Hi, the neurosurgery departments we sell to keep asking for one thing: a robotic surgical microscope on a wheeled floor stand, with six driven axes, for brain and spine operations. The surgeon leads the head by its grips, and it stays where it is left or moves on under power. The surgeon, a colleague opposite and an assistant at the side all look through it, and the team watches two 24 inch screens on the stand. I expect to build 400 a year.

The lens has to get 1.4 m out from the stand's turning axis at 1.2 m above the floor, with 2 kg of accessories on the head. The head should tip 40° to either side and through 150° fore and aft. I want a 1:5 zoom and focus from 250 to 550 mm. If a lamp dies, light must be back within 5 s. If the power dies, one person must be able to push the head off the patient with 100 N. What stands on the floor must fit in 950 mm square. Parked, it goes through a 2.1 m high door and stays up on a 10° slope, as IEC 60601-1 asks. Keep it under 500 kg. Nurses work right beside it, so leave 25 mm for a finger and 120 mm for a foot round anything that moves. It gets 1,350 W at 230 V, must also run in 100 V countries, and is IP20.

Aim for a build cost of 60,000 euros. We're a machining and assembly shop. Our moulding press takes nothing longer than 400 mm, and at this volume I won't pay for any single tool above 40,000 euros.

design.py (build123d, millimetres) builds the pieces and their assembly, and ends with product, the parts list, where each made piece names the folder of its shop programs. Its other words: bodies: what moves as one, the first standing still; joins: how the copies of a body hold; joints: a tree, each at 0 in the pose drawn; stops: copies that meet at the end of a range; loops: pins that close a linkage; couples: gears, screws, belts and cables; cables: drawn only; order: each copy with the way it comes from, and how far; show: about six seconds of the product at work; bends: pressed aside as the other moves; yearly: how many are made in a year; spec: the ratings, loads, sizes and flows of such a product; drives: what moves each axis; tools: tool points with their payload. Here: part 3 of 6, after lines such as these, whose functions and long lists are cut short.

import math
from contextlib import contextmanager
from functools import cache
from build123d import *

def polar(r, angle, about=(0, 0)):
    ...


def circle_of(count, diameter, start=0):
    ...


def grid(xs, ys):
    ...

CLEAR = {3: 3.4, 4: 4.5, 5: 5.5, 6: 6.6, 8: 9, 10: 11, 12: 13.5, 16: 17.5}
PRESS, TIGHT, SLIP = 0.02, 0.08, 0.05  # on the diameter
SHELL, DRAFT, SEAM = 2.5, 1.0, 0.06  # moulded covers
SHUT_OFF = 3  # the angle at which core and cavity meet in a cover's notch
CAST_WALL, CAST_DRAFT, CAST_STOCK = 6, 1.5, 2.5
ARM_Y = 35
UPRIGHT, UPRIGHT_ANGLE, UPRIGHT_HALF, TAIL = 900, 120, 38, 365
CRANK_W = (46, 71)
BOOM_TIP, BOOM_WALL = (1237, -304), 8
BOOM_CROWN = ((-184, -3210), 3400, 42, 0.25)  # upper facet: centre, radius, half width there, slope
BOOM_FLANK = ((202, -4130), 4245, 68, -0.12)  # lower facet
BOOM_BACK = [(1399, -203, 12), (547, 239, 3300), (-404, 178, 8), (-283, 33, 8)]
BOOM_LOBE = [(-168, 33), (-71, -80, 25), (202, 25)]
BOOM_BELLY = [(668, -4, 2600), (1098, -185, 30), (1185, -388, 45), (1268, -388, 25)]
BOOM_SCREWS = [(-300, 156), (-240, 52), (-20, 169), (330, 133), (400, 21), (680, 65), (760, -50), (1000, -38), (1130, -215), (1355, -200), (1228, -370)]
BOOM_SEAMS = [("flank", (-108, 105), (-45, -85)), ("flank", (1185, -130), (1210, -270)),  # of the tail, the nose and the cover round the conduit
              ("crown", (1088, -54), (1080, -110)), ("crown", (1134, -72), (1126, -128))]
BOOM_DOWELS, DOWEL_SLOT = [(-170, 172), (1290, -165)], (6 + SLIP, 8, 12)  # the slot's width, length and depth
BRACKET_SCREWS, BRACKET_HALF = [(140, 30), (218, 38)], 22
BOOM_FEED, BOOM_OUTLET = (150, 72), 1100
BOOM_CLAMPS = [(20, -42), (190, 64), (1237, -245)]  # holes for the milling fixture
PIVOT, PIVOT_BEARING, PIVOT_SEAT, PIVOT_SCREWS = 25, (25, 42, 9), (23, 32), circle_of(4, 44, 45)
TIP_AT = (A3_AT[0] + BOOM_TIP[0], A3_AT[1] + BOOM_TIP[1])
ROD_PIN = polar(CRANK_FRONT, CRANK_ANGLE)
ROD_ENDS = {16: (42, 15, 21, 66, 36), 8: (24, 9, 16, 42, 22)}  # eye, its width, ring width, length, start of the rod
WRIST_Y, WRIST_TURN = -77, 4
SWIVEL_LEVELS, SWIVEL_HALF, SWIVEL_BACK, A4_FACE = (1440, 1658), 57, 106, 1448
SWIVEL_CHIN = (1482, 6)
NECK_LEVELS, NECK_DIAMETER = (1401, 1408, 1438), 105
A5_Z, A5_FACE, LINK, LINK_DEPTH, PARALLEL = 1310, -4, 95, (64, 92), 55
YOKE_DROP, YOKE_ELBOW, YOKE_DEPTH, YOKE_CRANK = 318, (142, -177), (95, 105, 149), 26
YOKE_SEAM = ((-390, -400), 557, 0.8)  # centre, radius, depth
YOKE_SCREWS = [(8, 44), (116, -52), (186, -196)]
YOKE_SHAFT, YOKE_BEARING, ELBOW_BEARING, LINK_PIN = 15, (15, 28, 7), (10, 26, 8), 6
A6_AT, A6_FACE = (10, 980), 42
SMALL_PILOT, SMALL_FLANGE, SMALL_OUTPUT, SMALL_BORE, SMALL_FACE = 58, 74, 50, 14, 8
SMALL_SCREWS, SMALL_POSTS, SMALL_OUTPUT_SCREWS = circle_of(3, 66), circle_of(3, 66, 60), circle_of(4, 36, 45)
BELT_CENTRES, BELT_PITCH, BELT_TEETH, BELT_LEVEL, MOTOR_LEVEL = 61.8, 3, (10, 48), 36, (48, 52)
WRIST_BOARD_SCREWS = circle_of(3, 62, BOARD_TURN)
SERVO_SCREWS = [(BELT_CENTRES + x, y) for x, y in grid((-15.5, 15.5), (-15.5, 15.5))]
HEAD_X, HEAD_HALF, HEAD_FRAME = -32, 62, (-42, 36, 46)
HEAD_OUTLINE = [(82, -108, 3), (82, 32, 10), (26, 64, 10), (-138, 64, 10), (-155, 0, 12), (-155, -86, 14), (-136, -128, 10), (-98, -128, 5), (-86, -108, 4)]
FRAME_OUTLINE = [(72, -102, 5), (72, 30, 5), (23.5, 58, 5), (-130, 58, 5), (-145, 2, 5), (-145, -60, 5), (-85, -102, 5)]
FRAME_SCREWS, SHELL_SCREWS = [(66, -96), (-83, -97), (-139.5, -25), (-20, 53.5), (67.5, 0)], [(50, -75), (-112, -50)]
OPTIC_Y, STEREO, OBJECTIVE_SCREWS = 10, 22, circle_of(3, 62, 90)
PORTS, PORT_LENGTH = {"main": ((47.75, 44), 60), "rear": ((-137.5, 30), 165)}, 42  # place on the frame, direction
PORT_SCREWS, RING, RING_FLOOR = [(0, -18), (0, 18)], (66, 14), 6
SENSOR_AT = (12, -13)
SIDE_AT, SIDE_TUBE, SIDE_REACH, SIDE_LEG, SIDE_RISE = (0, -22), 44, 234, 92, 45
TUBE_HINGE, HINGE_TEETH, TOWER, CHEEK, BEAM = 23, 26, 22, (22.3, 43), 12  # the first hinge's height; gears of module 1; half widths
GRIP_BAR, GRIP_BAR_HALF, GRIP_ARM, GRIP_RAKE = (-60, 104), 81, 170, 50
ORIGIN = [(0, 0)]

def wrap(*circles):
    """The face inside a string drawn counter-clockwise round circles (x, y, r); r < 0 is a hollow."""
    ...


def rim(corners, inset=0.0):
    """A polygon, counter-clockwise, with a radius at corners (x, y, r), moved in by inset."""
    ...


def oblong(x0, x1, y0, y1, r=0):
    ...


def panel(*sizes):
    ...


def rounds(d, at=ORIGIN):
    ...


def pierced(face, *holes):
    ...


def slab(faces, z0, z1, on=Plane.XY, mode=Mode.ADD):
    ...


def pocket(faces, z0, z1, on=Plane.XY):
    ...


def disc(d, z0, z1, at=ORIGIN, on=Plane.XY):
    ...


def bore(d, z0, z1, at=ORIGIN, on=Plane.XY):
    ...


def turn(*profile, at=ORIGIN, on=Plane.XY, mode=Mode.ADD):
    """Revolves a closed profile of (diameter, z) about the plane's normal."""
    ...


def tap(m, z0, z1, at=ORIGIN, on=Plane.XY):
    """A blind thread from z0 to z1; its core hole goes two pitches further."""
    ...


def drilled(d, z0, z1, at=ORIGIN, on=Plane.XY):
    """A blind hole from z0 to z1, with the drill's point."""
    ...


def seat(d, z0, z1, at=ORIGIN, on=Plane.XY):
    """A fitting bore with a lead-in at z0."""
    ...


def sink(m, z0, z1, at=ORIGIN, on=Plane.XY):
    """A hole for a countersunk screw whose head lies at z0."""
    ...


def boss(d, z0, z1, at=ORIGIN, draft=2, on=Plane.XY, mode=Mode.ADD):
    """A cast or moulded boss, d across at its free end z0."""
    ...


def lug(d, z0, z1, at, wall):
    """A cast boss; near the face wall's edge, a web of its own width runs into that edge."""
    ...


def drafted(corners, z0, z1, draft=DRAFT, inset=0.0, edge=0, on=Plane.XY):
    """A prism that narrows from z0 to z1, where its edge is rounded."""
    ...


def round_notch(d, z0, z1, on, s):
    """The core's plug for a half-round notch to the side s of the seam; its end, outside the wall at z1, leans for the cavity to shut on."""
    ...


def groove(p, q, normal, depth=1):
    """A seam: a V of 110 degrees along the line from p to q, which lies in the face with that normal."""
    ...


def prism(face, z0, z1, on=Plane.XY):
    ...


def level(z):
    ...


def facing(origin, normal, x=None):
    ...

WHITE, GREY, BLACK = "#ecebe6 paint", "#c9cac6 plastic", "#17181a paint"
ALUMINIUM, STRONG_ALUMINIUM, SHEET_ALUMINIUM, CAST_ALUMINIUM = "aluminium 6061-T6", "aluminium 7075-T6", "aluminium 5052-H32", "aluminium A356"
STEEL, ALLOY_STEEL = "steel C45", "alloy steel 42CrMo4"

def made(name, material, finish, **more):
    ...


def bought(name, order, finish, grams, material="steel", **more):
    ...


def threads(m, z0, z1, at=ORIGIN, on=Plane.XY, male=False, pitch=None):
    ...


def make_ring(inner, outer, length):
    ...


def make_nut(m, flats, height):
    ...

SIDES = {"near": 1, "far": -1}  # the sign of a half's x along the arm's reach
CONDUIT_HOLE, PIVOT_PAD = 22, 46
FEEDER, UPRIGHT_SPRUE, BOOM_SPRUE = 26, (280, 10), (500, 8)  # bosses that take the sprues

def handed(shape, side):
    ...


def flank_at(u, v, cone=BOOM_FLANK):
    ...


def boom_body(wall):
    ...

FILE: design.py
@cache
def boom_solid():
    with BuildPart() as part:
        add(boom_body(0))
        boss(58, 57, 48, draft=5)
        boss(58, UPRIGHT_HALF, PIVOT_SEAT[0] + 2, [BOOM_TIP], draft=5)
        for name, *ends in BOOM_SEAMS:
            groove(*[(*at, flank_at(*at, BOOM_CROWN if name == "crown" else BOOM_FLANK)) for at in ends], (0, 0, 1))
    return part.part


@cache
def boom_shell():
    stock, hub = -CAST_STOCK, UPRIGHT_HALF + 2
    with BuildPart() as lugs:
        for at in BOOM_SCREWS + BOOM_DOWELS + [BOOM_SPRUE]:
            lug(FEEDER if at == BOOM_SPRUE else 17, stock - 3, 72, at, rim(BOOM_BACK + BOOM_LOBE + BOOM_BELLY))
        boss(22, BRACKET_HALF + stock, 80, BRACKET_SCREWS)
        boss(56, hub + stock, 80)
        boss(60, PIVOT_SEAT[0] + stock, 80, [BOOM_TIP])
    with BuildPart() as part:
        add(boom_solid())
        add(boom_body(BOOM_WALL).cut(lugs.part), mode=Mode.SUBTRACT)
        add(drafted(oblong(BOOM_OUTLET - 14, BOOM_OUTLET + 14, -90, -40), stock - 1, 13, 4), mode=Mode.SUBTRACT)
    return part.part


def boom_casting(side):
    return handed(boom_shell(), side)


# The cable cover lies on the near flank, tilted with it
COWL_OUTLINE = [(-42, -30, 10), (-8, -74, 10), (135, -20, 30), (302, 70, 8), (108, 86, 30), (-52, 14, 10)]
COWL_SCREWS = [(-36, -8), (228, 55)]
COWL_FACE = facing((0, 0, 0), (Vector(*COWL_SCREWS[1], flank_at(*COWL_SCREWS[1])) - Vector(*COWL_SCREWS[0], flank_at(*COWL_SCREWS[0]))).cross(Vector(-0.02, 1, 0.12)))
COWL_FACE = Plane(Vector(*COWL_SCREWS[0], flank_at(*COWL_SCREWS[0]) + 0.25), x_dir=Vector(0, 1, 0).cross(COWL_FACE.z_dir), z_dir=COWL_FACE.z_dir)
COWL_FACE = COWL_FACE.shift_origin(COWL_FACE.from_local_coords((-COWL_SCREWS[0][0], -COWL_SCREWS[0][1], 0)))


def dowel_slot():
    """The tail's dowel stands in a slot of the far half that points at the nose's dowel, so their distance may scatter."""
    (tail, nose), (wide, long, _) = map(Vector, BOOM_DOWELS), DOWEL_SLOT
    reach = (nose - tail).normalized() * (long - wide) / 2
    return wrap(*[(end.X, end.Y, wide / 2) for end in (tail - reach, tail + reach)])


def boom_half(side):
    s, hub = SIDES[side], UPRIGHT_HALF + 2
    with BuildPart() as part:
        add(boom_casting(side))
        pocket(panel(-500, 1500, -500, 300), 0, -5 * s)
        bore(58, s * (hub - 4), s * hub)
        bore(24, s * (BRACKET_HALF - 4), s * BRACKET_HALF, BRACKET_SCREWS)
        bore(62, s * (PIVOT_SEAT[0] - 4), s * PIVOT_SEAT[0], [BOOM_TIP])
        seat(PIVOT_BEARING[1], s * hub, s * (hub + PIVOT_BEARING[2]))
        bore(36, s * hub, s * (hub + PIVOT_BEARING[2] + 1))
        seat(PIVOT_BEARING[1], s * PIVOT_SEAT[0], s * PIVOT_SEAT[1], [BOOM_TIP])
        bore(37, s * PIVOT_SEAT[1], s * UPRIGHT_HALF, [BOOM_TIP])
        bore(6, 0, s * DOWEL_SLOT[2], BOOM_DOWELS if side == "near" else BOOM_DOWELS[1:])
        bore(7, 0, s * 80, BOOM_CLAMPS)
        if side == "near":
            tap(6, 0, 14, BOOM_SCREWS)
            tap(8, BRACKET_HALF, BRACKET_HALF + 15, BRACKET_SCREWS)
            bore(24, 40, 80, [BOOM_FEED])
            bore(CLEAR[4], -12, 5, COWL_SCREWS, COWL_FACE)
        else:
            pocket(dowel_slot(), 0, -DOWEL_SLOT[2])
            bore(CLEAR[6], 0, -80, BOOM_SCREWS)
            bore(11, -19, -80, BOOM_SCREWS)
            bore(CLEAR[8], -BRACKET_HALF, -80, BRACKET_SCREWS)
            bore(14, -45, -80, BRACKET_SCREWS)
    return part.part


@made("Near boom half", CAST_ALUMINIUM, WHITE)
def make_near_boom_half():
    return boom_half("near")


@made("Far boom half", CAST_ALUMINIUM, WHITE)
def make_far_boom_half():
    return boom_half("far")


COWL_HEIGHT = 42


def cowl_body(wall):
    ramp = facing((150, 50, COWL_HEIGHT), (0.215, 0.06, 1)).offset(-wall)
    shoulder = facing((108, 62, COWL_HEIGHT), (-0.12, 0.9, 1)).offset(-wall)
    return drafted(COWL_OUTLINE, 0, COWL_HEIGHT - wall, 4, wall).split(ramp, Keep.BOTTOM).split(shoulder, Keep.BOTTOM)


@cache
def cowl_room():
    with BuildPart() as part:
        slab(panel(-100, 350, -100, 100), 0, COWL_HEIGHT)
        boss(7.5, 0, COWL_HEIGHT, COWL_SCREWS, 0.5, mode=Mode.SUBTRACT)
        boss(2.2, COWL_HEIGHT, 0, COWL_SCREWS, 0.5)
        add(cowl_body(SHELL), mode=Mode.INTERSECT)
        add(Pos(-27, -49) * Rot(0, 0, -52) * drafted(oblong(-16.5, 16.5, -9.5, 9.5), 0, 35, SHUT_OFF, edge=6))
    return part.part


@made("Cable cowl", "ABS", WHITE)
def make_cable_cowl():
    with BuildPart() as part:
        add(cowl_body(0))
        add(cowl_room(), mode=Mode.SUBTRACT)
    return part.part


FORK_TOP = -46


@made("Rod bracket", ALUMINIUM, WHITE)
def make_rod_bracket():
    slot = ROD_ENDS[16][2] / 2 + 0.1
    with BuildPart() as part:
        slab(rim([(98, -16, 6), (ROD_PIN[0] - 8, ROD_PIN[1] - 26, 18), (ROD_PIN[0] + 22, ROD_PIN[1] - 22, 18), (234, 50, 8), (126, 44, 8)]), -BRACKET_HALF, BRACKET_HALF)
        pocket(panel(90, 270, -120, FORK_TOP), -slot, slot)
        bore(CLEAR[8], -BRACKET_HALF, BRACKET_HALF, BRACKET_SCREWS)
        bore(16, -BRACKET_HALF, BRACKET_HALF, [ROD_PIN])
    return part.part


# Wrist drive, A4 to A6: z = 0 at the output face, the motor toward +x

SMALL_GEAR = "hollow-shaft strain wave reducer SHG-14-100-2UH with crossed roller bearing and lip seals"
SERVO = "brushless servo motor 40 mm, 48 V, 50 W, 0.16 N m, with encoder and spring-closed 24 V brake of 0.06 N m"  # forced by hand, it slips at 29 N m, under the gear's peak
PULLEY = [teeth * BELT_PITCH / math.pi - 0.76 for teeth in BELT_TEETH]
BELT_LENGTH, LINER = 216, 13


@bought("Small gear housing", SMALL_GEAR, "steel", 330)
def make_small_gear_housing():
    with BuildPart() as part:
        turn((50.1, 2), (SMALL_PILOT - SLIP, 2), (SMALL_PILOT - SLIP, SMALL_FACE), (SMALL_FLANGE, SMALL_FACE), (SMALL_FLANGE, 18), (56, 18), (56, 34), (20.1, 34), (20.1, 31), (50.1, 31),
             (50.1, 13.05), (54.1, 13.05), (54.1, 8.95), (50.1, 8.95))
        bore(CLEAR[3], SMALL_FACE, 18, SMALL_SCREWS + SMALL_POSTS)
    return part.part


@bought("Small gear output", SMALL_GEAR, "steel", 240, threads=threads(5, 0, 12, SMALL_OUTPUT_SCREWS))
def make_small_gear_output():
    with BuildPart() as part:
        turn((24, 0), (SMALL_OUTPUT, 0), (SMALL_OUTPUT, 9), (54, 9), (54, 13), (SMALL_OUTPUT, 13), (SMALL_OUTPUT, 16), (37, 16), (37, 30), (36, 30), (36, 16), (SMALL_BORE, 16), (SMALL_BORE, 3), (24, 3))
        bore(5, 0, 12, SMALL_OUTPUT_SCREWS)
    return part.part


@bought("Small gear input", SMALL_GEAR, "steel", 90)
def make_small_gear_input():
    with BuildPart() as part:
        turn((SMALL_BORE, 17), (20, 17), (20, 22), (35.9, 22), (35.9, 30), (20, 30), (20, 47), (SMALL_BORE, 47))
        pocket(panel(9, 12, -6, 6), BELT_LEVEL, 47)
    return part.part


def pulley(d, teeth, hole):
    with BuildPart() as part:
        disc(d, BELT_LEVEL, BELT_LEVEL + 10)
        bore(1.7, BELT_LEVEL, BELT_LEVEL + 10, circle_of(teeth, d - 0.6))
        pocket(hole, BELT_LEVEL, BELT_LEVEL + 10)
    return part.part


@bought("Gear pulley", "toothed pulley HTD 3M, 48 teeth, 20 mm bore with flat", "aluminium", 35, "aluminium")
def make_gear_pulley():
    return pulley(PULLEY[1], BELT_TEETH[1], rounds(20 - PRESS)[0] - panel(9, 12, -6, 6))


@bought("Motor pulley", "flanged toothed pulley HTD 3M, 10 teeth, 4 mm bore with flat", "steel", 3)
def make_motor_pulley():
    with BuildPart() as part:
        add(pulley(PULLEY[0], BELT_TEETH[0], rounds(4 + SLIP)[0] - panel(1.5 + SLIP / 2, 3, -2, 2)))
        for z in (BELT_LEVEL - 0.5, BELT_LEVEL + 10):
            slab(pierced(*rounds(13), *rounds(5)), z, z + 0.5)
    return part.part


@bought("Belt", f"toothed belt HTD {BELT_LENGTH}-3M-9", "black rubber", 5, "rubber")
def make_belt():
    loop = lambda more: wrap((0, 0, PULLEY[1] / 2 + more), (BELT_CENTRES, 0, PULLEY[0] / 2 + more))
    with BuildPart() as part:
        slab(pierced(loop(1.3), loop(0.02)), BELT_LEVEL + 0.5, BELT_LEVEL + 9.5)
    return part.part


@bought("Servo case", SERVO, "#26282b paint", 470, threads=threads(3, MOTOR_LEVEL[1], MOTOR_LEVEL[1] + 7, SERVO_SCREWS))
def make_servo_case():
    face, centre = MOTOR_LEVEL[1], [(BELT_CENTRES, 0)]
    with BuildPart() as part:
        slab(panel(BELT_CENTRES - 20, BELT_CENTRES + 20, -20, 20, 3), face, face + 44)
        disc(39, face + 44, face + 78, centre)
        disc(22 - SLIP, face - 2, face, centre)
        bore(4.1, face - 2, face + 6, centre)
        bore(18.2, face + 5.9, face + 40.1, centre)
        bore(3, face, face + 7, SERVO_SCREWS)
    return part.part


@bought("Servo rotor", SERVO, "steel", 70)
def make_servo_rotor():
    with BuildPart() as part:
        disc(4, BELT_LEVEL, MOTOR_LEVEL[1] + 6)
        disc(18, MOTOR_LEVEL[1] + 6, MOTOR_LEVEL[1] + 40)
        pocket(panel(1.5, 3, -2, 2), BELT_LEVEL, BELT_LEVEL + 10)
    return part.part

@made("Servo plate", ALUMINIUM, "aluminium")
def make_servo_plate():
    with BuildPart() as part:
        slab(rim([(-38.5, -10, 5), (-17, -35, 5), (22, -35, 5), (BELT_CENTRES + 21, -20.5, 3), (BELT_CENTRES + 21, 20.5, 3), (22, 35, 5), (-17, 35, 5), (-38.5, 10, 5)]), *MOTOR_LEVEL)
        bore(22, *MOTOR_LEVEL, [(BELT_CENTRES, 0)])
        bore(23, *MOTOR_LEVEL)
        bore(CLEAR[3], *MOTOR_LEVEL, SERVO_SCREWS)
        bore(4, *MOTOR_LEVEL, SMALL_POSTS)  # the plate shifts on its posts to set the belt
        bore(3, *MOTOR_LEVEL, WRIST_BOARD_SCREWS)
    return part.part


RING_ENCODER = "absolute ring encoder 5 V, 19 bit, 50 mm bore"


@bought("Encoder ring", RING_ENCODER, "dark grey", 18)
def make_encoder_ring():
    return make_ring(SMALL_OUTPUT + SLIP, 61, 3)


@bought("Read head", RING_ENCODER, "green plastic", 3, "PBT")
def make_read_head():
    with BuildPart() as part:
        slab(panel(31, 39, -9, 9, 1), -4, 0)
    return part.part


@bought("Cable liner", "PA12 tube 13 x 1, 78 long", "white plastic", 3, "PA12")
def make_cable_liner():
    """Keeps the cables off the gear's fast input shaft."""
    return make_ring(LINER - 2, LINER - SLIP, 78)


def small_gear_seat(on=Plane.XY):
    seat(SMALL_PILOT, SMALL_FACE, 0, on=on)
    bore(3, 0, SMALL_FACE, SMALL_SCREWS + SMALL_POSTS, on)


def small_output_hub(*profile):
    """A hub on the small gear's output face at z = 0; the profile runs from there to its bore."""
    turn((LINER, 2.5), (23, 2.5), (24 - SLIP, 2), (24 - SLIP, 0), (SMALL_OUTPUT - 1, 0), (SMALL_OUTPUT, -0.5), *profile, (LINER, profile[-1][1]))
    bore(CLEAR[5], 0, profile[-1][1], SMALL_OUTPUT_SCREWS)


# Swivel, A4

SWIVEL_WALL = (ARM_Y - WRIST_Y - CRANK_W[1], SWIVEL_HALF - SHELL - 0.5)
SWIVEL_ROOF = SWIVEL_LEVELS[1] - SHELL - 0.5
A4_PLANE = facing((0, 0, A4_FACE), (0, 0, 1), (-1, 0, 0))
SWIVEL_SIDE = facing((0, SWIVEL_WALL[0], TIP_AT[1]), (0, -1, 0), (1, 0, 0))
SWIVEL_TOP_SCREWS, SWIVEL_SIDE_SCREWS = grid((-11, 11), (sum(SWIVEL_WALL) / 2,)), grid((-11, 11), (-60,))
SWIVEL_WEB, SWIVEL_ENDS = (42, 49.5), (-36, 8)  # the front wall's faces; where the tall and the low side end
SWIVEL_GUSSET = [(-70, 1486), (-22, 1506, 12), (SWIVEL_WALL[0], 1620, 12), (SWIVEL_WALL[0], 1670), (-70, 1670)]  # what is cut away over it
SWIVEL_PLATE_SCREWS = grid((-28, -6, 16), (sum(SWIVEL_WALL) / 2,)) + [(20, -46), (37, -35)]


def swivel_front():
    """The corners of the wall's outside, which follows the cover's chin."""
    return [(SWIVEL_WEB[1], -SWIVEL_WALL[1], 39), (SWIVEL_WEB[1], SWIVEL_WALL[1], 30)]


def swivel_section():
    """A channel round the gear, so that the plate hangs on both sides of the axis."""
    (inner, outer), (tall, low), web = SWIVEL_WALL, SWIVEL_ENDS, SWIVEL_WEB[0]
    return rim([(low, -inner), (low, -outer), *swivel_front(), (tall, outer), (tall, inner), (web, inner, 12), (web, -inner, 33)])


@made("Swivel plate", STRONG_ALUMINIUM, "aluminium")
def make_swivel_plate():
    outer, (tall, low) = SWIVEL_WALL[1], SWIVEL_ENDS
    with BuildPart() as part:
        slab(rim([(-40, -40, 24), (low, -40), (low, -outer), *swivel_front(), (tall, outer), (-40, 30, 10)]), A4_FACE, A4_FACE + SMALL_FACE)
        small_gear_seat(A4_PLANE)
        bore(CLEAR[6], A4_FACE, A4_FACE + SMALL_FACE, SWIVEL_PLATE_SCREWS)
    return part.part


@made("Swivel wall", ALUMINIUM, "aluminium")
def make_swivel_wall():
    (inner, outer), foot = SWIVEL_WALL, A4_FACE + SMALL_FACE
    with BuildPart() as part:
        slab(swivel_section(), foot, SWIVEL_ROOF)
        pocket(rim(SWIVEL_GUSSET), 0, SWIVEL_HALF, Plane.YZ)
        bore(PIVOT + SLIP, 0, inner - outer, on=SWIVEL_SIDE)
        bore(6, 0, inner - outer, PIVOT_SCREWS, SWIVEL_SIDE)
        bore(3, 0, inner - outer, SWIVEL_SIDE_SCREWS, SWIVEL_SIDE)
        tap(6, foot, foot + 19, SWIVEL_PLATE_SCREWS)
        tap(3, SWIVEL_ROOF, SWIVEL_ROOF - 7, SWIVEL_TOP_SCREWS)
    return part.part


def swivel_body(s, wall):
    """Below its crease, the front draws in toward the neck."""
    (low, high), half, lean = SWIVEL_LEVELS, SWIVEL_HALF, math.tan(math.radians(0.7))
    back, front, (crease, chin) = SWIVEL_BACK, SWIVEL_HALF, SWIVEL_CHIN
    plan = lambda x, near, far: rim([(0, -half), (x, lean * x - half, near), (x, half - lean * x, far), (0, half), (-back, half - lean * back, 12), (-back, lean * back - half, 12)], wall)
    side = [(0, low), (front + 5, low + lean * front), (front + 5, high - lean * front), (0, high), (-back - 5, high - lean * back), (-back - 5, low + 34), (-46, low + lean * 46)]
    upper = plan(front, 36, 36)
    body = prism(upper, low - 5, high + 5) if s < 0 else Solid.make_loft([face.outer_wire().moved(Pos(0, 0, z)) for face, z in ((plan(front - chin, 42, 29), low - 5), (upper, crease), (upper, high + 5))], ruled=True)
    return body & prism(rim(side, wall), -70, 70, Plane.XZ)


@cache
def swivel_room(s):
    """The room in the front (1) or rear (-1) cover, with its notches for neck, shaft and conduit."""
    with BuildPart() as part:
        add(swivel_body(s, SHELL))
        round_notch(SMALL_OUTPUT + 3, 6, -4, Plane.XY.offset(SWIVEL_LEVELS[0]), s)
        round_notch(33, 6, -4, SWIVEL_SIDE.offset(SWIVEL_WALL[0] - SWIVEL_HALF), s)
        round_notch(30, -6, 4, Plane.XY.offset(SWIVEL_LEVELS[1]), s)
        slab(panel(0, s * 200, -99, 99) if s > 0 else panel(-200, 0, -99, 99), 1400, 1700, mode=Mode.INTERSECT)
    return part.part


def swivel_blank(s):
    return swivel_body(s, 0).split(Plane.YZ, Keep.TOP if s > 0 else Keep.BOTTOM).cut(swivel_room(s))


def swivel_cover(s):
    with BuildPart() as part:
        add(swivel_blank(s))
        bore(CLEAR[3], SWIVEL_ROOF, SWIVEL_LEVELS[1], SWIVEL_TOP_SCREWS)
        bore(CLEAR[3], -10, -20, SWIVEL_SIDE_SCREWS, SWIVEL_SIDE)
    return part.part


@made("Swivel front cover", "ABS", WHITE)
def make_swivel_front_cover():
    return swivel_cover(1)


@made("Swivel rear cover", "ABS", WHITE)
def make_swivel_rear_cover():
    return swivel_cover(-1)


@made("Neck", ALUMINIUM, WHITE)
def make_neck():
    foot, low, high = (z - A4_FACE for z in NECK_LEVELS)
    with BuildPart() as part:
        small_output_hub((SMALL_OUTPUT, high), (NECK_DIAMETER - 2, high), (NECK_DIAMETER, high - 1), (NECK_DIAMETER, low), (SMALL_OUTPUT, low), (SMALL_OUTPUT, foot))
    return part.part


# Side tilt, A5: seen from behind, x toward the yoke, y up, z to the rear

A5_PLANE = facing((0, A5_Z, -A5_FACE), (0, 0, -1), (0, 1, 0))
A5_ROOF = (NECK_LEVELS[0] - 10, NECK_LEVELS[0])
A5_SEAM, A5_BACK, A5_FRONT, A5_BOX, A5_HALF = 5, LINK_DEPTH[0] - 2, -84, -150, 74
A5_OUTLINE = [(-58, 1266, 10), (58, 1266, 10), (A5_HALF, 1335, 60), (A5_HALF, 1406.5, 8), (-A5_HALF, 1406.5, 8), (-A5_HALF, 1335, 60)]
A5_REAR_SCREWS, A5_SIDE_SCREWS, A5_LID_SEAM = grid((-52, 52), (sum(A5_ROOF) / 2,)), [(1360, 0)], 1388
ROOF = facing((0, A5_ROOF[1], 0), (0, 1, 0), (1, 0, 0))
ROOF_SCREWS = grid((-61, -51, 35, 61), (0,))
STRAP_POST, HANGER = 14, (43, 55)
HANGER_SCREWS = grid((-34, -18, 18, 34), (-sum(HANGER) / 2,))


@made("Tilt wall", ALUMINIUM, "aluminium")
def make_tilt_wall():
    half, top, (z0, z1) = A5_HALF - SHELL - 0.3, A5_ROOF[0], (-A5_FACE - SMALL_FACE, -A5_FACE)
    notch = [(22, top), (22, top - 18, 4), (-44, top - 18, 4), (-44, top)]
    with BuildPart() as part:
        slab(rim([(-42, 1270, 20), (42, 1270, 20), (half, 1345, 10), (half, top), *notch, (-half, top), (-half, 1345, 10)]), z0, z1)
        small_gear_seat(A5_PLANE)
        bore(8, z0, z1, [(0, A5_Z + PARALLEL)])
        tap(4, -10, -22, ROOF_SCREWS, ROOF)
        for s in (-1, 1):
            tap(3, s * half, s * (half - 6), A5_SIDE_SCREWS, Plane.YZ)
    return part.part


@made("Tilt roof", ALUMINIUM, "aluminium")
def make_tilt_roof():
    back = A5_BACK - SHELL
    with BuildPart() as part:
        slab(panel(-67, 67, -back, 28, 3), -10, 0, ROOF)
        bore(CLEAR[5], 0, -10, SMALL_OUTPUT_SCREWS, ROOF)
        bore(CONDUIT_HOLE, 0, -10, on=ROOF)
        sink(4, 0, -10, ROOF_SCREWS, ROOF)
        bore(CLEAR[6], 0, -10, HANGER_SCREWS, ROOF)
        bore(11, 0, -6, HANGER_SCREWS, ROOF)
        tap(3, back, back - 7, A5_REAR_SCREWS)
    return part.part


@made("Post hanger", ALUMINIUM, "aluminium")
def make_post_hanger():
    top, post = A5_ROOF[0], A5_Z + PARALLEL
    with BuildPart() as part:
        slab(rim([(-14, post - 14, 10), (14, post - 14, 10), (41, top - 19, 4), (41, top), (-41, top), (-41, top - 19, 4)]), *HANGER)
        bore(STRAP_POST + SLIP, *HANGER, [(0, post)])
        tap(6, -10, -22, HANGER_SCREWS, ROOF)
    return part.part


def neck_notch(keep):
    lean = math.tan(math.radians(SHUT_OFF))
    end = facing(ROOF.offset(9).origin, ROOF.z_dir + Vector(0, 0, lean if keep == Keep.TOP else -lean))
    return prism(wrap(*[(0, -y, SMALL_OUTPUT / 2 + 1.5 + y * lean) for y in (0, A5_SEAM)]), 0, 12, ROOF).split(end, Keep.BOTTOM).split(Plane.XY.offset(A5_SEAM), keep)


@cache
def tilt_front_room():
    box = drafted(oblong(-41, 41, 1322, 1403, 8), A5_FRONT + 6, A5_BOX + SHELL, 2, SHELL, 2)
    return drafted(A5_OUTLINE, A5_SEAM, A5_FRONT + SHELL, DRAFT, SHELL, 2).fuse(box, neck_notch(Keep.BOTTOM))


def tilt_front_blank():
    box = drafted(oblong(-41, 41, 1322, 1403, 8), A5_FRONT + 6, A5_BOX, 2, edge=4.5)
    return drafted(A5_OUTLINE, A5_SEAM, A5_FRONT, edge=4.5).fuse(box).cut(tilt_front_room())


@made("Tilt front cover", "ABS", WHITE)
def make_tilt_front_cover():
    with BuildPart() as part:
        add(tilt_front_blank())
        bore(CLEAR[3], -80, 80, A5_SIDE_SCREWS, Plane.YZ)
    return part.part


@cache
def tilt_rear_room():
    window = drafted(oblong(-A5_HALF - 6, 9 - A5_HALF, 1351.5, 1386.5), A5_SEAM, A5_SEAM + 42, SHUT_OFF)
    return drafted(A5_OUTLINE, A5_SEAM, A5_BACK - SHELL, DRAFT, SHELL, 1.5).fuse(window, neck_notch(Keep.TOP))


@made("Tilt rear cover", "ABS", WHITE)
def make_tilt_rear_cover():
    with BuildPart() as part:
        add(drafted(A5_OUTLINE, A5_SEAM, A5_BACK, edge=4))
        groove(*[(s * A5_HALF, A5_LID_SEAM, A5_BACK) for s in (-1, 1)], (0, 0, 1), 0.6)
        add(tilt_rear_room(), mode=Mode.SUBTRACT)
        for d, at in ((SMALL_OUTPUT + 3, [(0, A5_Z)]), (STRAP_POST + 2, [(0, A5_Z + PARALLEL)]), (CLEAR[3], A5_REAR_SCREWS)):
            bore(d, A5_BACK - SHELL, A5_BACK, at)
    return part.part


@made("Tilt hub", ALUMINIUM, WHITE)
def make_tilt_hub():
    with BuildPart() as part:
        small_output_hub((SMALL_OUTPUT, -LINK_DEPTH[0] - A5_FACE))
    return part.part


CAP_SEAT, SHAFT_PIN = 46, LINK_DEPTH[1] - 8


@made("Tilt link", ALUMINIUM, WHITE)
def make_tilt_link():
    z0, z1 = LINK_DEPTH
    with BuildPart() as part:
        slab(wrap((0, 0, 30), (LINK / 2, -327, -300), (LINK, 0, 30), (LINK / 2, 327, -300)), z0, z1)
        slab(wrap((LINK, 0, 30), (LINK + 6, 56, 14), (LINK - 22, 28, 10)), z0, z0 + 5)
        fillet(edges().filter_by(Axis.Z).sort_by_distance((LINK - 32, 28, z0))[0], 5)
        bore(CLEAR[5], z0, z1, SMALL_OUTPUT_SCREWS)
        seat(CAP_SEAT, z1, z1 - 9)
        seat(YOKE_SHAFT, z1, z1 - 17, [(LINK, 0)])
        bore(4, -31, 31, [(LINK, SHAFT_PIN)], Plane.XZ)
    return part.part


@made("Pivot cap", ALUMINIUM, WHITE)
def make_pivot_cap():
    with BuildPart() as part:
        turn((0, 0.5), (CAP_SEAT - 4, 0.5), (CAP_SEAT - 4, -2.5), (CAP_SEAT - 0.6, -2.5), (CAP_SEAT + TIGHT, -2.2), (CAP_SEAT + TIGHT, 0), (55, 0), (55, 1.2), (52, 2.6), (0, 2.6))
    return part.part


CRANK_DEPTH, REAR_BEARING = (113, 125), 135


@made("Yoke shaft", ALLOY_STEEL, "steel")
def make_yoke_shaft():
    front, collar, end = LINK_DEPTH[1] - 16, YOKE_DEPTH[1] - YOKE_BEARING[2], REAR_BEARING + YOKE_BEARING[2]
    with BuildPart() as part:
        turn((0, front), (YOKE_SHAFT - 1, front), (YOKE_SHAFT + PRESS, front + 0.5), (YOKE_SHAFT + PRESS, LINK_DEPTH[1]), (19, LINK_DEPTH[1]), (19, collar), (YOKE_SHAFT, collar),
             (YOKE_SHAFT, end - 0.5), (YOKE_SHAFT - 1, end), (0, end))
        tap(5, end, end - 10)
        bore(4, -10, 10, grid((0,), (SHAFT_PIN, sum(CRANK_DEPTH) / 2)), Plane.XZ)
    return part.part


YOKE_PIVOTS = [(0, 0), (0, -YOKE_DROP)]
UPPER_RUN, LOWER_RUN = YOKE_ELBOW, (-YOKE_ELBOW[0], -YOKE_DROP - YOKE_ELBOW[1])
UPPER_ANGLE, LOWER_ANGLE = (math.degrees(math.atan2(y, x)) for x, y in (UPPER_RUN, LOWER_RUN))
UPPER_PIN, LOWER_PIN = polar(YOKE_CRANK, 45), polar(YOKE_CRANK, 135)
YOKE_OUTLINE = [(-48, 26, 16), (-22, -32, 20), (4, -34, 10), (92, -156, 4), (-46, -300, 22), (-34, -334, 16), (14, -346, 14), (202, -200, 5), (120, -22, 420), (12, 74, 14)]
YOKE_ROOM = [(-39, 20, 10), (-19, -26, 12), (9, -28, 7), (101, -156, 7), (-39, -299, 18), (-31, -329, 12), (12, -339, 10), (172, -214, 7), (181, -172, 7), (96, -52, 7), (86, -26, 7), (32, 34, 14), (-18, 34, 7)]


@made("Yoke lid", ALUMINIUM, WHITE)
def make_yoke_lid():
    z0, z1, _ = YOKE_DEPTH
    with BuildPart() as part:
        slab(rim(YOKE_OUTLINE), z0, z1)
        chamfer(level(z0), 2)
        seat(YOKE_BEARING[1], z1, z1 - YOKE_BEARING[2], YOKE_PIVOTS)
        bore(24, z0, z1, YOKE_PIVOTS)
        seat(ELBOW_BEARING[1], z1, z1 - ELBOW_BEARING[2], [YOKE_ELBOW])
        bore(20, z1, z1 - ELBOW_BEARING[2] - 0.5, [YOKE_ELBOW])
        bore(LINK_PIN, z0, z1, [(0, PARALLEL)])
        bore(CLEAR[5], z0, z1, YOKE_SCREWS)
        bore(9.5, z0, z0 + 6, YOKE_SCREWS)
    return part.part


YOKE_WAY, YOKE_WAY_LEVEL = [(-17, 24), (22, 23), (40, -28), (117, -146), (115, -196), (28, -272), (-21, -299)], 138
YOKE_BROW = Edge.make_line(YOKE_OUTLINE[0][:2], YOKE_OUTLINE[-1][:2])
YOKE_INLET = facing(YOKE_BROW @ 0.3 + Vector(0, 0, YOKE_WAY_LEVEL - 6), Vector(0, 0, 1).cross(YOKE_BROW % 0))


@made("Yoke", ALUMINIUM, WHITE)
def make_yoke():
    _, z0, z1 = YOKE_DEPTH
    floor = REAR_BEARING + YOKE_BEARING[2]
    with BuildPart() as part:
        slab(rim(YOKE_OUTLINE), z0, z1)
        chamfer(level(z1), 3.5)
        centre, radius, deep = YOKE_SEAM
        turn((2 * radius, z1 - deep), (2 * (radius + deep + 1), z1 + 1), (2 * (radius - deep - 1), z1 + 1), at=[centre], mode=Mode.SUBTRACT)
        pocket(rim(YOKE_ROOM), z0, REAR_BEARING)
        for a, b in zip(YOKE_WAY, YOKE_WAY[1:]):
            pocket(wrap((*a, 8), (*b, 8)), REAR_BEARING, z1 - 5)
        bore(CONDUIT_HOLE, z1, REAR_BEARING, YOKE_WAY[-1:])
        seat(YOKE_BEARING[1], REAR_BEARING, floor, YOKE_PIVOTS)
        bore(22, floor, floor + 4.5, YOKE_PIVOTS)
        seat(CAP_SEAT, z1, z1 - 2.5)
        seat(ELBOW_BEARING[1], REAR_BEARING, REAR_BEARING + ELBOW_BEARING[2], [YOKE_ELBOW])
        bore(20, REAR_BEARING, REAR_BEARING + ELBOW_BEARING[2] + 0.5, [YOKE_ELBOW])
        tap(5, z0, z0 + 13, YOKE_SCREWS)
        drilled(CONDUIT_HOLE, 0, -20, on=YOKE_INLET)
    return part.part


@made("Yoke crank", STEEL, "blackened steel")
def make_yoke_crank():
    half = (CRANK_DEPTH[1] - CRANK_DEPTH[0]) / 2
    with BuildPart() as part:
        slab(wrap((0, 0, 13), (*UPPER_PIN, 6)), -half, half)
        seat(YOKE_SHAFT + SLIP, half, -half)
        bore(LINK_PIN, -half, half, [UPPER_PIN])
        bore(4, -20, 20, on=Plane.XZ)
    return part.part


@made("Elbow crank", STEEL, "blackened steel")
def make_elbow_crank():
    with BuildPart() as part:
        slab(wrap((0, 0, 14), (*UPPER_PIN, 6), (*LOWER_PIN, 6)), *CRANK_DEPTH)
        seat(ELBOW_BEARING[0], *CRANK_DEPTH[::-1])
        bore(LINK_PIN, *CRANK_DEPTH, [UPPER_PIN, LOWER_PIN])
    return part.part


STRAP = 5


def strap(centres):
    with BuildPart() as part:
        slab(wrap((0, 0, 6), (centres, 0, 6)), 0, STRAP)
        bore(LINK_PIN + SLIP + PRESS, 0, STRAP, [(0, 0), (centres, 0)])
    return part.part


@made("Upper strap", "phosphor bronze", "bronze")
def make_upper_strap():
    return strap(math.hypot(*UPPER_RUN))


@made("Lower strap", "phosphor bronze", "bronze")
def make_lower_strap():
    return strap(math.hypot(*LOWER_RUN))


@made("Parallel strap", "phosphor bronze", WHITE)
def make_parallel_strap():
    return strap(LINK)


@made("Strap pin", ALLOY_STEEL, "steel")
def make_strap_pin():
    with BuildPart() as part:
        turn((0, -14.5), (LINK_PIN - 0.8, -14.5), (LINK_PIN + PRESS, -14.1), (LINK_PIN + PRESS, 0), (10, 0), (10, 1.2), (9, 1.7), (0, 1.7))
    return part.part


STRAP_LEVEL = YOKE_DEPTH[0] - STRAP - 0.2


@made("Strap post", ALLOY_STEEL, WHITE)
def make_strap_post():
    """Stands in the tilt wall and in the hanger, so that only its end overhangs."""
    foot, top = -A5_FACE, STRAP_LEVEL - 0.2
    with BuildPart() as part:
        turn((0, foot - 7.5), (7.2, foot - 7.5), (8 - SLIP, foot - 7), (8 - SLIP, foot), (STRAP_POST, foot), (STRAP_POST, top), (LINK_PIN, top), (LINK_PIN, top - 11), (0, top - 11))
    return part.part


# Tilt, A6: z = 0 at its output face and outward from the head, x to the rear, y down

A6_SHAFT = facing((LINK_DEPTH[1] + A6_AT[0], A6_AT[1] - A5_Z + YOKE_DROP, LINK - A6_FACE), (1, 0, 0), (0, 0, 1))
A6_RIM, A6_DRUM, A6_BOX, A6_BAND = -7, 75, 150, (119, 14)
A6_SCREWS = [(76, SMALL_FACE / 2)]


def a6_outline(inset):
    back = LINK_DEPTH[1] + A6_AT[0]
    return wrap((0, 0, 59 - inset), (54, -59, -20 - inset), (back - 8, -31, 8 - inset), (back - 8, 31, 8 - inset), (54, 59, -20 - inset))


A6_BLOCK = (A6_SHAFT.origin.X - 18, A6_SHAFT.origin.X, A6_SHAFT.origin.Y - 15, A6_SHAFT.origin.Y + 15)
A6_FOOT, A6_FOOT_TOP = A6_BLOCK[0] - 40, SMALL_FACE + 13  # the block's foot reaches toward the gear, under the belt
A6_FOOT_SCREWS, A6_BLOCK_SCREWS = (grid((x,), (A6_BLOCK[2] + 7, A6_BLOCK[3] - 7)) for x in (A6_FOOT + 8, A6_BLOCK[1] - 9))


@made("Head drive plate", ALUMINIUM, "aluminium")
def make_head_drive_plate():
    half, front = 36.2, A6_BLOCK[0]
    with BuildPart() as part:
        slab(wrap((0, 0, 42), (28, -half - 20, -20), (front, 3 - half, 3), (front, half - 3, 3), (28, half + 20, -20)), 0, SMALL_FACE)
        slab(panel(*A6_BLOCK), 0, SMALL_FACE)
        small_gear_seat()
        sink(5, 0, SMALL_FACE, A6_FOOT_SCREWS + A6_BLOCK_SCREWS)
        for s in (-1, 1):
            tap(3, s * half, s * (half - 7), A6_SCREWS, Plane.XZ)
    return part.part


@made("Head drive block", ALUMINIUM, "aluminium")
def make_head_drive_block():
    (front, back, y0, y1), top = A6_BLOCK, A6_SHAFT.origin.Z + 16
    with BuildPart() as part:
        slab(rim([(A6_FOOT, SMALL_FACE), (back, SMALL_FACE), (back, top), (front, top), (front, A6_FOOT_TOP, 6), (A6_FOOT, A6_FOOT_TOP)]), -y1, -y0, Plane.XZ)
        seat(YOKE_SHAFT, 0, -18, on=A6_SHAFT)
        bore(4, -30, 30, [(A6_BLOCK[1] - 8, A6_SHAFT.origin.Z)], Plane.XZ)
        tap(5, SMALL_FACE, SMALL_FACE + 14, A6_BLOCK_SCREWS)
        bore(5, SMALL_FACE, A6_FOOT_TOP, A6_FOOT_SCREWS)
    return part.part


def a6_body(wall):
    lean = (A6_DRUM - A6_RIM) * math.tan(math.radians(DRAFT))
    drum = Solid.make_loft([a6_outline(wall + more).outer_wire().moved(Pos(0, 0, z)) for z, more in ((A6_RIM, 0), (A6_DRUM - wall, lean))], ruled=True)
    drum = drum.fillet(4 - wall, drum.edges().group_by(Axis.Z)[-1])
    return drum.fuse(drafted(oblong(28, A6_SHAFT.origin.X - 2.5, -36.5, 36.5, 8), A6_DRUM - 8, A6_BOX - wall, 2, wall, 4.5 - wall))


@cache
def a6_room():
    back, y = A6_SHAFT.origin.X, A6_SHAFT.origin.Y
    slot = drafted(oblong(back - 11, back + 6, y - 19.7, y + 19.7), A6_RIM, A6_SHAFT.origin.Z + 16.5, SHUT_OFF)
    return a6_body(SHELL).fuse(slot)


def a6_blank():
    """A band runs round the drum where it meets the head."""
    d, wide = A6_BAND
    band = Solid.make_cone(d / 2 + wide * math.tan(math.radians(DRAFT)), d / 2, wide, Plane.XY.offset(A6_RIM))
    return a6_body(0).fuse(band).cut(a6_room(), prism(rounds(30)[0], A6_DRUM - 5, A6_DRUM + 1))


@made("Head drive cover", "ABS", WHITE)
def make_head_drive_cover():
    with BuildPart() as part:
        add(a6_blank())
        bore(CLEAR[3], -45, 45, A6_SCREWS, Plane.XZ)
    return part.part


@made("Port cap", "ABS", "black plastic")
def make_port_cap():
    with BuildPart() as part:
        turn((0, -SHELL), (29, -SHELL), (29.7, 0.5 - SHELL), (29.7, 0), (50, 0), (50, 14), (44, 18), (0, 18))
    return part.part


HEAD_HUB = A6_FACE - HEAD_X - HEAD_FRAME[2]


@made("Head hub", ALUMINIUM, "aluminium")
def make_head_hub():
    with BuildPart() as part:
        small_output_hub((SMALL_OUTPUT, -HEAD_HUB))
    return part.part


# Head

FRAME_TOP, FRAME_FOOT, FRAME_WALL = FRAME_OUTLINE[2][1], FRAME_OUTLINE[0][1], 9
FRAME_ROOM = [(63, -93, 12), (63, 24, 12), (20, 49, 12), (-123, 49, 12), (-134, 6, 12), (-134, -55, 12), (-80, -93, 12)]
PORT_FACES = {name: facing((0, *at), (0, *polar(1, angle)), (-1 if angle < 90 else 1, 0, 0)) for name, (at, angle) in PORTS.items()}
STEREO_PAIR = grid((-STEREO / 2, STEREO / 2), (0,))
OBJECTIVE_FACE = Plane.XY.shift_origin((0, OPTIC_Y, 0)).offset(FRAME_FOOT)
GUIDES, FOCUS_DRIVE = grid((-20, 20), (34,)), [(0, 36)]
ZOOM_LEVELS, FOCUS_LEVEL, UNIT_FACE = (-52, 16), -76, -27
ZOOM_ROOMS, ZOOM_SETTINGS = {"zoom": (-21, 8), "zoom compensator": (-40, -24)}, {"zoom": -10, "zoom compensator": -35}
ZOOM_GUIDES, ZOOM_DRIVES, ZOOM_COLUMN, ZOOM_CARRIER = grid((-21, 21), (17,)), grid((-9, 9), (18,)), (26, 46), 7
LIGHT_AT = (0, -14)  # 4 degrees off the axis at a working distance of 200, 1.3 at 625
INNER_SCREWS = {"zoom": grid((46,), (-6, 10)), "camera": grid((-78, -36), (36,)), "illuminator": grid((-98, -70), (-40,))}
BAR_FEET, SENSOR_FEET = grid((-14, 14), (GRIP_BAR[0],)), grid((-29, 29), (GRIP_BAR[0],))
TRAY_SCREWS = grid((-24, 24), (-62, 50))
HEAD_FEED, ELBOW_FEED, KNOB_FEED, KNOB_HOLE = (-122, 4), (-122, -3), (-111, -62), 9
HEAD_BOARD, HEAD_BOARD_AT, HEAD_BOARD_HOLES = (84, 50), (-62, -1), grid((-38, 38), (-21, 21))
HEAD_PLUGS = {"left grip": (-25, 20.5), "right grip": (-9, 20.5), "force sensor": (37.5, 1), "trunk": (37.5, -10.5), "tube sensor": (27, -13.5),  # all clear of the rear tube's light
              "zoom": (-27, -20.5), "zoom compensator": (-15.5, -20.5), "focus": (-4, -20.5), "iris": (7.5, -20.5), "lasers": (17.5, -20.5), "knob": (27, -20.5)}


@made("Head frame", ALUMINIUM, "black anodised")
def make_head_frame():
    x0, floor, x1 = HEAD_FRAME
    with BuildPart() as part:
        slab(rim(FRAME_OUTLINE), x0, x1, Plane.YZ)
        pocket(rim(FRAME_ROOM), x0, floor, Plane.YZ)
        bore(CLEAR[5], floor, x1, SMALL_OUTPUT_SCREWS, Plane.YZ)
        bore(9.5, floor, floor + 5, SMALL_OUTPUT_SCREWS, Plane.YZ)
        bore(4, floor, x1, sum(INNER_SCREWS.values(), SHELL_SCREWS), Plane.YZ)
        bore(16, floor, x1, ORIGIN + [HEAD_FEED], Plane.YZ)
        bore(3, floor, x1, [(HEAD_BOARD_AT[0] + y, HEAD_BOARD_AT[1] + z) for y, z in HEAD_BOARD_HOLES], Plane.YZ)
        tap(3, x0, x0 + 8, FRAME_SCREWS, Plane.YZ)
        seat(50, 0, FRAME_WALL, on=OBJECTIVE_FACE)
        bore(3, 0, FRAME_WALL, OBJECTIVE_SCREWS, OBJECTIVE_FACE)
        bore(4, FRAME_FOOT, FRAME_FOOT + FRAME_WALL, TRAY_SCREWS)
        bore(5, FRAME_TOP - FRAME_WALL, FRAME_TOP, SENSOR_FEET)
        bore(8, FRAME_TOP - FRAME_WALL, FRAME_TOP, [(0, GRIP_BAR[0])])
        for face in PORT_FACES.values():
            bore(16, 0.1, -12, STEREO_PAIR, face)
            bore(4, 0.1, -16, PORT_SCREWS, face)
        bore(CLEAR[4], 0.1, -16, [SENSOR_AT], PORT_FACES["rear"])
    return part.part


HEAD_LID, HEAD_KNOB, HEAD_PANEL = 4, (-128, -98), (32, -78, -5)
SIDE_SCREWS = [(SIDE_AT[0] + y, SIDE_AT[1] + z) for z, y in PORT_SCREWS]


@made("Head frame lid", ALUMINIUM, "black anodised")
def make_head_frame_lid():
    with BuildPart() as part:
        slab(rim(FRAME_OUTLINE), 0, HEAD_LID)
        bore(CLEAR[3], 0, HEAD_LID, FRAME_SCREWS)
        bore(4, 0, HEAD_LID, SHELL_SCREWS)
        bore(CLEAR[4], 0, HEAD_LID, SIDE_SCREWS)
        bore(26, 0, HEAD_LID, [SIDE_AT])
        bore(KNOB_HOLE, 0, HEAD_LID, [KNOB_FEED])
    return part.part


def head_body(s, wall):
    """Half of the head's skin, to the side s, with a broad bevel; inside, the bevel is rounded into the floor."""
    stations = [(SEAM, 0), (HEAD_HALF - 14 - 0.2 * wall, 0.9), (HEAD_HALF - wall, 6.5 - 0.4 * wall)]
    floor = [(y, z, max(r, 10)) for y, z, r in HEAD_OUTLINE[:-1]] + HEAD_OUTLINE[-1:] if wall else HEAD_OUTLINE
    body = Solid.make_loft([Plane.YZ.offset(s * x) * rim(corners, wall + more).outer_wire() for (x, more), corners in zip(stations, (HEAD_OUTLINE, HEAD_OUTLINE, floor))], ruled=True)
    return body.fillet(0.6 * wall, body.edges().group_by(Axis.X)[-1 if s > 0 else 0]) if wall else body


@cache
def head_room(s):
    with BuildPart() as part:
        add(head_body(s, SHELL))
        for face in PORT_FACES.values():
            round_notch(50, 0, 14, face, s)
        add(drafted(oblong(-82, 76, -120, -100), 0, s * 48, SHUT_OFF, on=Plane.YZ))
        add(drafted(oblong(GRIP_BAR[0] - 25.5, GRIP_BAR[0] + 25.5, 57, 70), 0, s * 36, SHUT_OFF, on=Plane.YZ))
        slab(panel(-200, 200, -200, 200), 0, s * 70, Plane.YZ, Mode.INTERSECT)
    return part.part


def head_shell(s):
    with BuildPart() as part:
        add(head_body(s, 0))
        add(drafted(oblong(HEAD_OUTLINE[4][0] - 0.6, HEAD_OUTLINE[4][0] + 2, *HEAD_PANEL[1:]), s * SEAM, s * HEAD_PANEL[0], on=Plane.YZ))
        add(head_room(s), mode=Mode.SUBTRACT)
        holes = [(SMALL_OUTPUT + 2, ORIGIN), (25.4, [ELBOW_FEED])] if s > 0 else [(SIDE_TUBE + 3, [SIDE_AT]), (9.3, [HEAD_KNOB])]
        for d, at in holes + [(CLEAR[4], SHELL_SCREWS)]:
            bore(d, s * (HEAD_HALF - SHELL), s * HEAD_HALF, at, Plane.YZ)
    return part.part


@made("Inner head shell", "ABS", WHITE)
def make_inner_head_shell():
    return head_shell(1)


@made("Outer head shell", "ABS", WHITE)
def make_outer_head_shell():
    return head_shell(-1)


TRAY_OUTLINE, TRAY_LEVELS = oblong(-58, 58, -84, 80, 16), (-108.5, -128)


@cache
def tray_room():
    return drafted(TRAY_OUTLINE, TRAY_LEVELS[0], TRAY_LEVELS[1] + SHELL, 20, SHELL + 0.15, 1.5)


@made("Objective tray", "ABS", "black plastic")
def make_objective_tray():
    with BuildPart() as part:
        add(drafted(TRAY_OUTLINE, *TRAY_LEVELS, 20, edge=4))
        add(tray_room(), mode=Mode.SUBTRACT)
        bore(71, TRAY_LEVELS[1], TRAY_LEVELS[1] + SHELL, [(0, OPTIC_Y)])
        bore(CLEAR[4], TRAY_LEVELS[1], TRAY_LEVELS[1] + SHELL, TRAY_SCREWS)
    return part.part


@bought("Cable elbow", "flat swept conduit fitting, 28 mm, M25x1.5", "black plastic", 25, "PA6", threads=threads(25, 0, -8, male=True, pitch=1.5))
def make_cable_elbow():
    with BuildPart() as part:
        slab(panel(-15, 15, -36, 16, 5), 0, 15)
        disc(25, -8, 0)
        pocket(panel(-8, 8, -36, 0), 1.5, 13.5)
        bore(21, -8, 13.5)
    return part.part


@bought("Cable elbow nut", "locknut M25x1.5 of the conduit fitting", "black plastic", 2, "PA6", threads=threads(25, 0, 5, pitch=1.5))
def make_cable_elbow_nut():
    return make_nut(25, 29, 5)


@made("Objective cell", ALUMINIUM, "black anodised")
def make_objective_cell():
    with BuildPart() as part:
        turn((49, -38), (69, -38), (70, -37.5), (70, 0), (50 - SLIP, 0), (50 - SLIP, 4.5), (49, 5), (44, 5), (44, -24), (48, -24), (48, -37.5))
        bore(CLEAR[3], -38, 0, OBJECTIVE_SCREWS)
        bore(6, -38, -9, OBJECTIVE_SCREWS)
    return part.part


@made("Zoom block", ALUMINIUM, "black anodised")
def make_zoom_block():
    """Three shelves on a column; the outer two hold the fixed lenses, and a carrier runs in each of the two rooms."""
    (z0, z1), floor, (inner, outer) = ZOOM_LEVELS, HEAD_FRAME[1], ZOOM_COLUMN
    with BuildPart() as part:
        slab(panel(-11.5, outer, z0, z1), UNIT_FACE, floor, Plane.YZ)
        pocket(panel(-20, inner, z0, z1), -UNIT_FACE, floor, Plane.YZ)
        pocket([panel(-20, inner, *room) for room in ZOOM_ROOMS.values()], UNIT_FACE, floor, Plane.YZ)
        bore(18, z0, z1, STEREO_PAIR)
        bore(4, z0, z1, ZOOM_GUIDES)
        bore(10, z0, z1, ZOOM_DRIVES)
        bore(13, z0, ZOOM_ROOMS["zoom compensator"][0], [LIGHT_AT])
        bore(6, z0, z0 + 14, GUIDES)
        bore(14, z0, z0 + 40, FOCUS_DRIVE)
        bore(5, -outer, 6 - outer, [(0, z0 + 35)], Plane.XZ)
        bore(CLEAR[4], UNIT_FACE, floor, [(y - OPTIC_Y, z) for y, z in INNER_SCREWS["zoom"]], Plane.YZ)
    return part.part


@made("Zoom carrier", "brass C360", "brass")
def make_zoom_carrier():
    """Carries a pair of lenses; it takes the nut of one lead screw and passes the other."""
    half = ZOOM_CARRIER / 2
    with BuildPart() as part:
        slab(wrap((*STEREO_PAIR[0], 10.5), (*STEREO_PAIR[1], 10.5), (*ZOOM_GUIDES[1], 4), (*ZOOM_GUIDES[0], 4)) + panel(-13, 13, 10, 23, 3), -half, half)
        bore(16, -half, half, STEREO_PAIR)
        bore(4 + SLIP, -half, half, ZOOM_GUIDES)
        bore(6, -half, half, ZOOM_DRIVES[:1])
        bore(7, -half, half, ZOOM_DRIVES[1:])
    return part.part


ZOOMER = "self-locking lead screw stepper actuator 10 mm, 5 V 0.2 A, with nut"


@bought("Zoom motor", ZOOMER, "steel", 9)
def make_zoom_motor():
    with BuildPart() as part:
        turn((0, -58), (3, -58), (3, -8), (10 - SLIP, -8), (10 - SLIP, 0), (0, 0))
    return part.part


@bought("Zoom nut", ZOOMER, "white plastic", 0.3, "acetal (POM)")
def make_zoom_nut():
    return make_ring(3.1, 6 + SLIP, ZOOM_CARRIER)


@made("Focus carrier", "brass C360", "brass")
def make_focus_carrier():
    with BuildPart() as part:
        slab(wrap((0, 0, 26), (*GUIDES[1], 6), (*FOCUS_DRIVE[0], 5), (*GUIDES[0], 6)), 0, 12)
        seat(44, 12, 2)
        bore(42, 0, 2)
        bore(6 + SLIP, 0, 12, GUIDES)
        bore(3, 0, 12, FOCUS_DRIVE)
    return part.part


FOCUSER = "self-locking linear stepper actuator 14 mm, 5 V, 30 mm stroke"


@bought("Focus motor", FOCUSER, "steel", 35)
def make_focus_motor():
    with BuildPart() as part:
        turn((4.1, 0), (14 - SLIP, 0), (14 - SLIP, 40), (0, 40), (0, 34), (4.1, 34))
    return part.part


@bought("Focus ram", FOCUSER, "steel", 4, threads=threads(3, 0, -8, male=True))
def make_focus_ram():
    with BuildPart() as part:
        turn((0, -8), (3, -8), (3, 0), (4, 0), (4, 34), (0, 34))
    return part.part


SPLITTER_BACK = -14

@bought("Beam splitter", "cemented beam splitter and deflecting prism group", "clear", 260, "glass")
def make_beam_splitter():
    with BuildPart() as part:
        slab(rim([(SPLITTER_BACK, 0), (11, 0), (11, 6), (40, 6), (41, 11), (8, 30), (SPLITTER_BACK, 30)]), -22, 22, Plane.YZ)
        slab(rim([(-22, 0.5), (-22, 16), (-28, 16), (-41.5, 2), (-41.5, -47), (-27.5, -47), (-27.5, 0.5)]), -1, 19, Plane.XZ)  # arm to the side tube
    return part.part


# The rear tube's light is split off ahead of the cameras, led down and turned into the port's line; two lenses of f 60 relay it 1:1, and the prism's roof rights it again
RELAY_GAP, RELAY_LENS = 118, (16, 4, 60)
PRISM_EXIT = PORT_FACES["rear"].offset(-RELAY_GAP)


@bought("Rear prisms", "cemented stereo beam splitter with 105 degree roof prisms, 16 mm aperture", "clear", 80, "glass")
def make_rear_prisms():
    front, top = OPTIC_Y + SPLITTER_BACK, ZOOM_LEVELS[1] + 29
    upper, lower = (tuple(PRISM_EXIT.from_local_coords((0, y, 0)))[1:] for y in (9.5, -9.5))
    with BuildPart() as part:
        slab(rim([(front, top), (upper[0], top), upper, lower, (-23, -11), (front, 3.5)]), -20, 20, Plane.YZ)
    return part.part


def head_unit(name, y0, y1, z0, z1):
    floor = HEAD_FRAME[1]
    slab(panel(y0, y1, z0, z1, 3), UNIT_FACE, floor, Plane.YZ)
    bore(CLEAR[4], UNIT_FACE, floor, INNER_SCREWS[name], Plane.YZ)


@bought("Stereo camera", "twin 4K camera head with fibre output, 24 V 8 W", "dark grey", 380, "aluminium")
def make_stereo_camera():
    with BuildPart() as part:
        head_unit("camera", -88, -26, 26, 46)
        disc(18, 26, 22, [(x, 36) for x, _ in STEREO_PAIR], Plane.XZ)
    return part.part


@bought("Illuminator", "coaxial illuminator with light guide socket, condenser, stepper iris 5 V 0.2 A, two class 2 focus laser modules 5 V and deflecting prism", "aluminium", 380, "aluminium")
def make_illuminator():
    """Its prism shines down through focus lens and objective, so that light and lasers follow the focus."""
    low, y = ZOOM_LEVELS[0], OPTIC_Y + LIGHT_AT[1]
    with BuildPart() as part:
        head_unit("illuminator", -106, -58, low - 4, -30)
        slab(wrap((0, -60, 6), (0, y, 6)), low + 0.2, low + 11.8)
    return part.part


SENSOR_TOP = GRIP_BAR[1] - 11


@bought("Force sensor", "hollow six-axis force sensor 45 mm, 500 N and 40 N m, with accelerometer, CAN port and 120 ohm terminator, 24 V", "aluminium", 160, "aluminium", threads=threads(5, SENSOR_TOP, SENSOR_TOP - 12, BAR_FEET))
def make_force_sensor():
    """Feels the hand on the grips, and the drives follow it"""
    centre = [(0, GRIP_BAR[0])]
    with BuildPart() as part:
        slab(panel(-35, 35, GRIP_BAR[0] - 23, GRIP_BAR[0] + 23, 4), FRAME_TOP, FRAME_TOP + 5)
        disc(45, FRAME_TOP, SENSOR_TOP, centre)
        bore(8, FRAME_TOP, SENSOR_TOP, centre)
        bore(CLEAR[5], FRAME_TOP, FRAME_TOP + 5, SENSOR_FEET)
        bore(5, SENSOR_TOP, SENSOR_TOP - 12, BAR_FEET)
    return part.part


@made("Head board", "FR4", "green")
def make_head_board():
    with BuildPart() as part:
        slab(panel(-HEAD_BOARD[0] / 2, HEAD_BOARD[0] / 2, -HEAD_BOARD[1] / 2, HEAD_BOARD[1] / 2), 0, 1.6)
        bore(3.2, 0, 1.6, HEAD_BOARD_HOLES)
    return part.part


ENCODER = "rotary encoder with detents, M9x0.75 bush and knurled 6 mm shaft"


@bought("Knob encoder", ENCODER, "steel", 5, threads=threads(9, -SHELL, 4, male=True, pitch=0.75))
def make_knob_encoder():
    with BuildPart() as part:
        slab(panel(-6.5, 6.5, -6.5, 6.5, 1), -SHELL - 7, -SHELL)
        disc(9, -SHELL, 4)
        bore(6.1, -SHELL - 3, 4)
    return part.part


@bought("Knob encoder shaft", ENCODER, "steel", 2)
def make_knob_encoder_shaft():
    return make_ring(0, 6 + PRESS, 22)


@bought("Knob encoder nut", "nut M9x0.75 of the rotary encoder", "steel", 0.6, threads=threads(9, 0, 2, pitch=0.75))
def make_knob_encoder_nut():
    return make_nut(9, 11, 2)


@made("Tube port", ALUMINIUM, WHITE)
def make_tube_port():
    with BuildPart() as part:
        turn((0, 0), (48, 0), (48, 10), (RING[0] + 4, 10), (RING[0] + 4, PORT_LENGTH - 2), (RING[0], PORT_LENGTH), (0, PORT_LENGTH))
        bore(16, 0, PORT_LENGTH, STEREO_PAIR)
        bore(CLEAR[4], 0, PORT_LENGTH, PORT_SCREWS)
        bore(4.1, 0, PORT_LENGTH, [SENSOR_AT])
    return part.part


@bought("Tube sensor", "inductive proximity sensor 4 x 25, 24 V, 1.5 mm range, NPN break contact", "steel", 3)
def make_tube_sensor():
    """Feels the rear tube's dovetail; a broken lead reads as a tube in place."""
    with BuildPart() as part:
        disc(4, -25, 0)
    return part.part


# Ring dovetail: two fixed cone points and the thumb screw's bear on the tube's cone. With the thumb screw backed out, the tube slides into a relief, clear of the fixed points, and lifts out
RING_BORE, RING_RELIEF, TUBE_SHIFT = 45, (46, 3), 3.4  # the relief's diameter and offset
DOVETAIL, CLAMP_LEVEL, CLAMP_TIP = (40, RING_BORE - SLIP), 10, 20.5
CLAMPS = [facing((0, 0, CLAMP_LEVEL), (*polar(1, angle), 0)) for angle in (0, 120, 240)]
DOVETAIL_SCREWS = grid((0,), (-14, 14))
# The entry lens draws the field together into an image of 9.4, which passes the hinges' 12 mm bores. The relay makes the light parallel again,
# and the tube lens forms an upright image of 20 in the eyepiece: 80 x 32 / 15 = f 170
ENTRY_LENS, TUBE_RELAY = (14, 4, 80), (BEAM, 6, 15)  # diameter, thickness, focal length
ENTRY_SEAT, RELAY_LEVEL = -1, 13.5


@made("Tube ring", ALUMINIUM, "black anodised")
def make_tube_ring():
    d, high = RING
    with BuildPart() as part:
        turn((0, 0), (d, 0), (d, high), (RING_BORE + 1, high), (RING_BORE, high - 0.5), (RING_BORE, RING_FLOOR), (0, RING_FLOOR))
        bore(RING_RELIEF[0], RING_FLOOR, high, [(RING_RELIEF[1], 0)])
        bore(16, 0, RING_FLOOR, STEREO_PAIR)
        bore(CLEAR[4], 0, RING_FLOOR, [*PORT_SCREWS, SENSOR_AT])
        bore(8, 1.8, RING_FLOOR, PORT_SCREWS)
        for clamp in CLAMPS:
            bore(4, CLAMP_TIP, d / 2, on=clamp)
    return part.part


@bought("Thumb screw", "knurled thumb screw M4x16 with cone point", "black plastic", 8, threads=threads(4, 2, 16, male=True))
def make_thumb_screw():
    with BuildPart() as part:
        turn((0, 0.4), (0.8, 0.4), (4, 2), (4, 16), (12, 16), (13, 17), (13, 29), (11, 30), (0, 30))
    return part.part
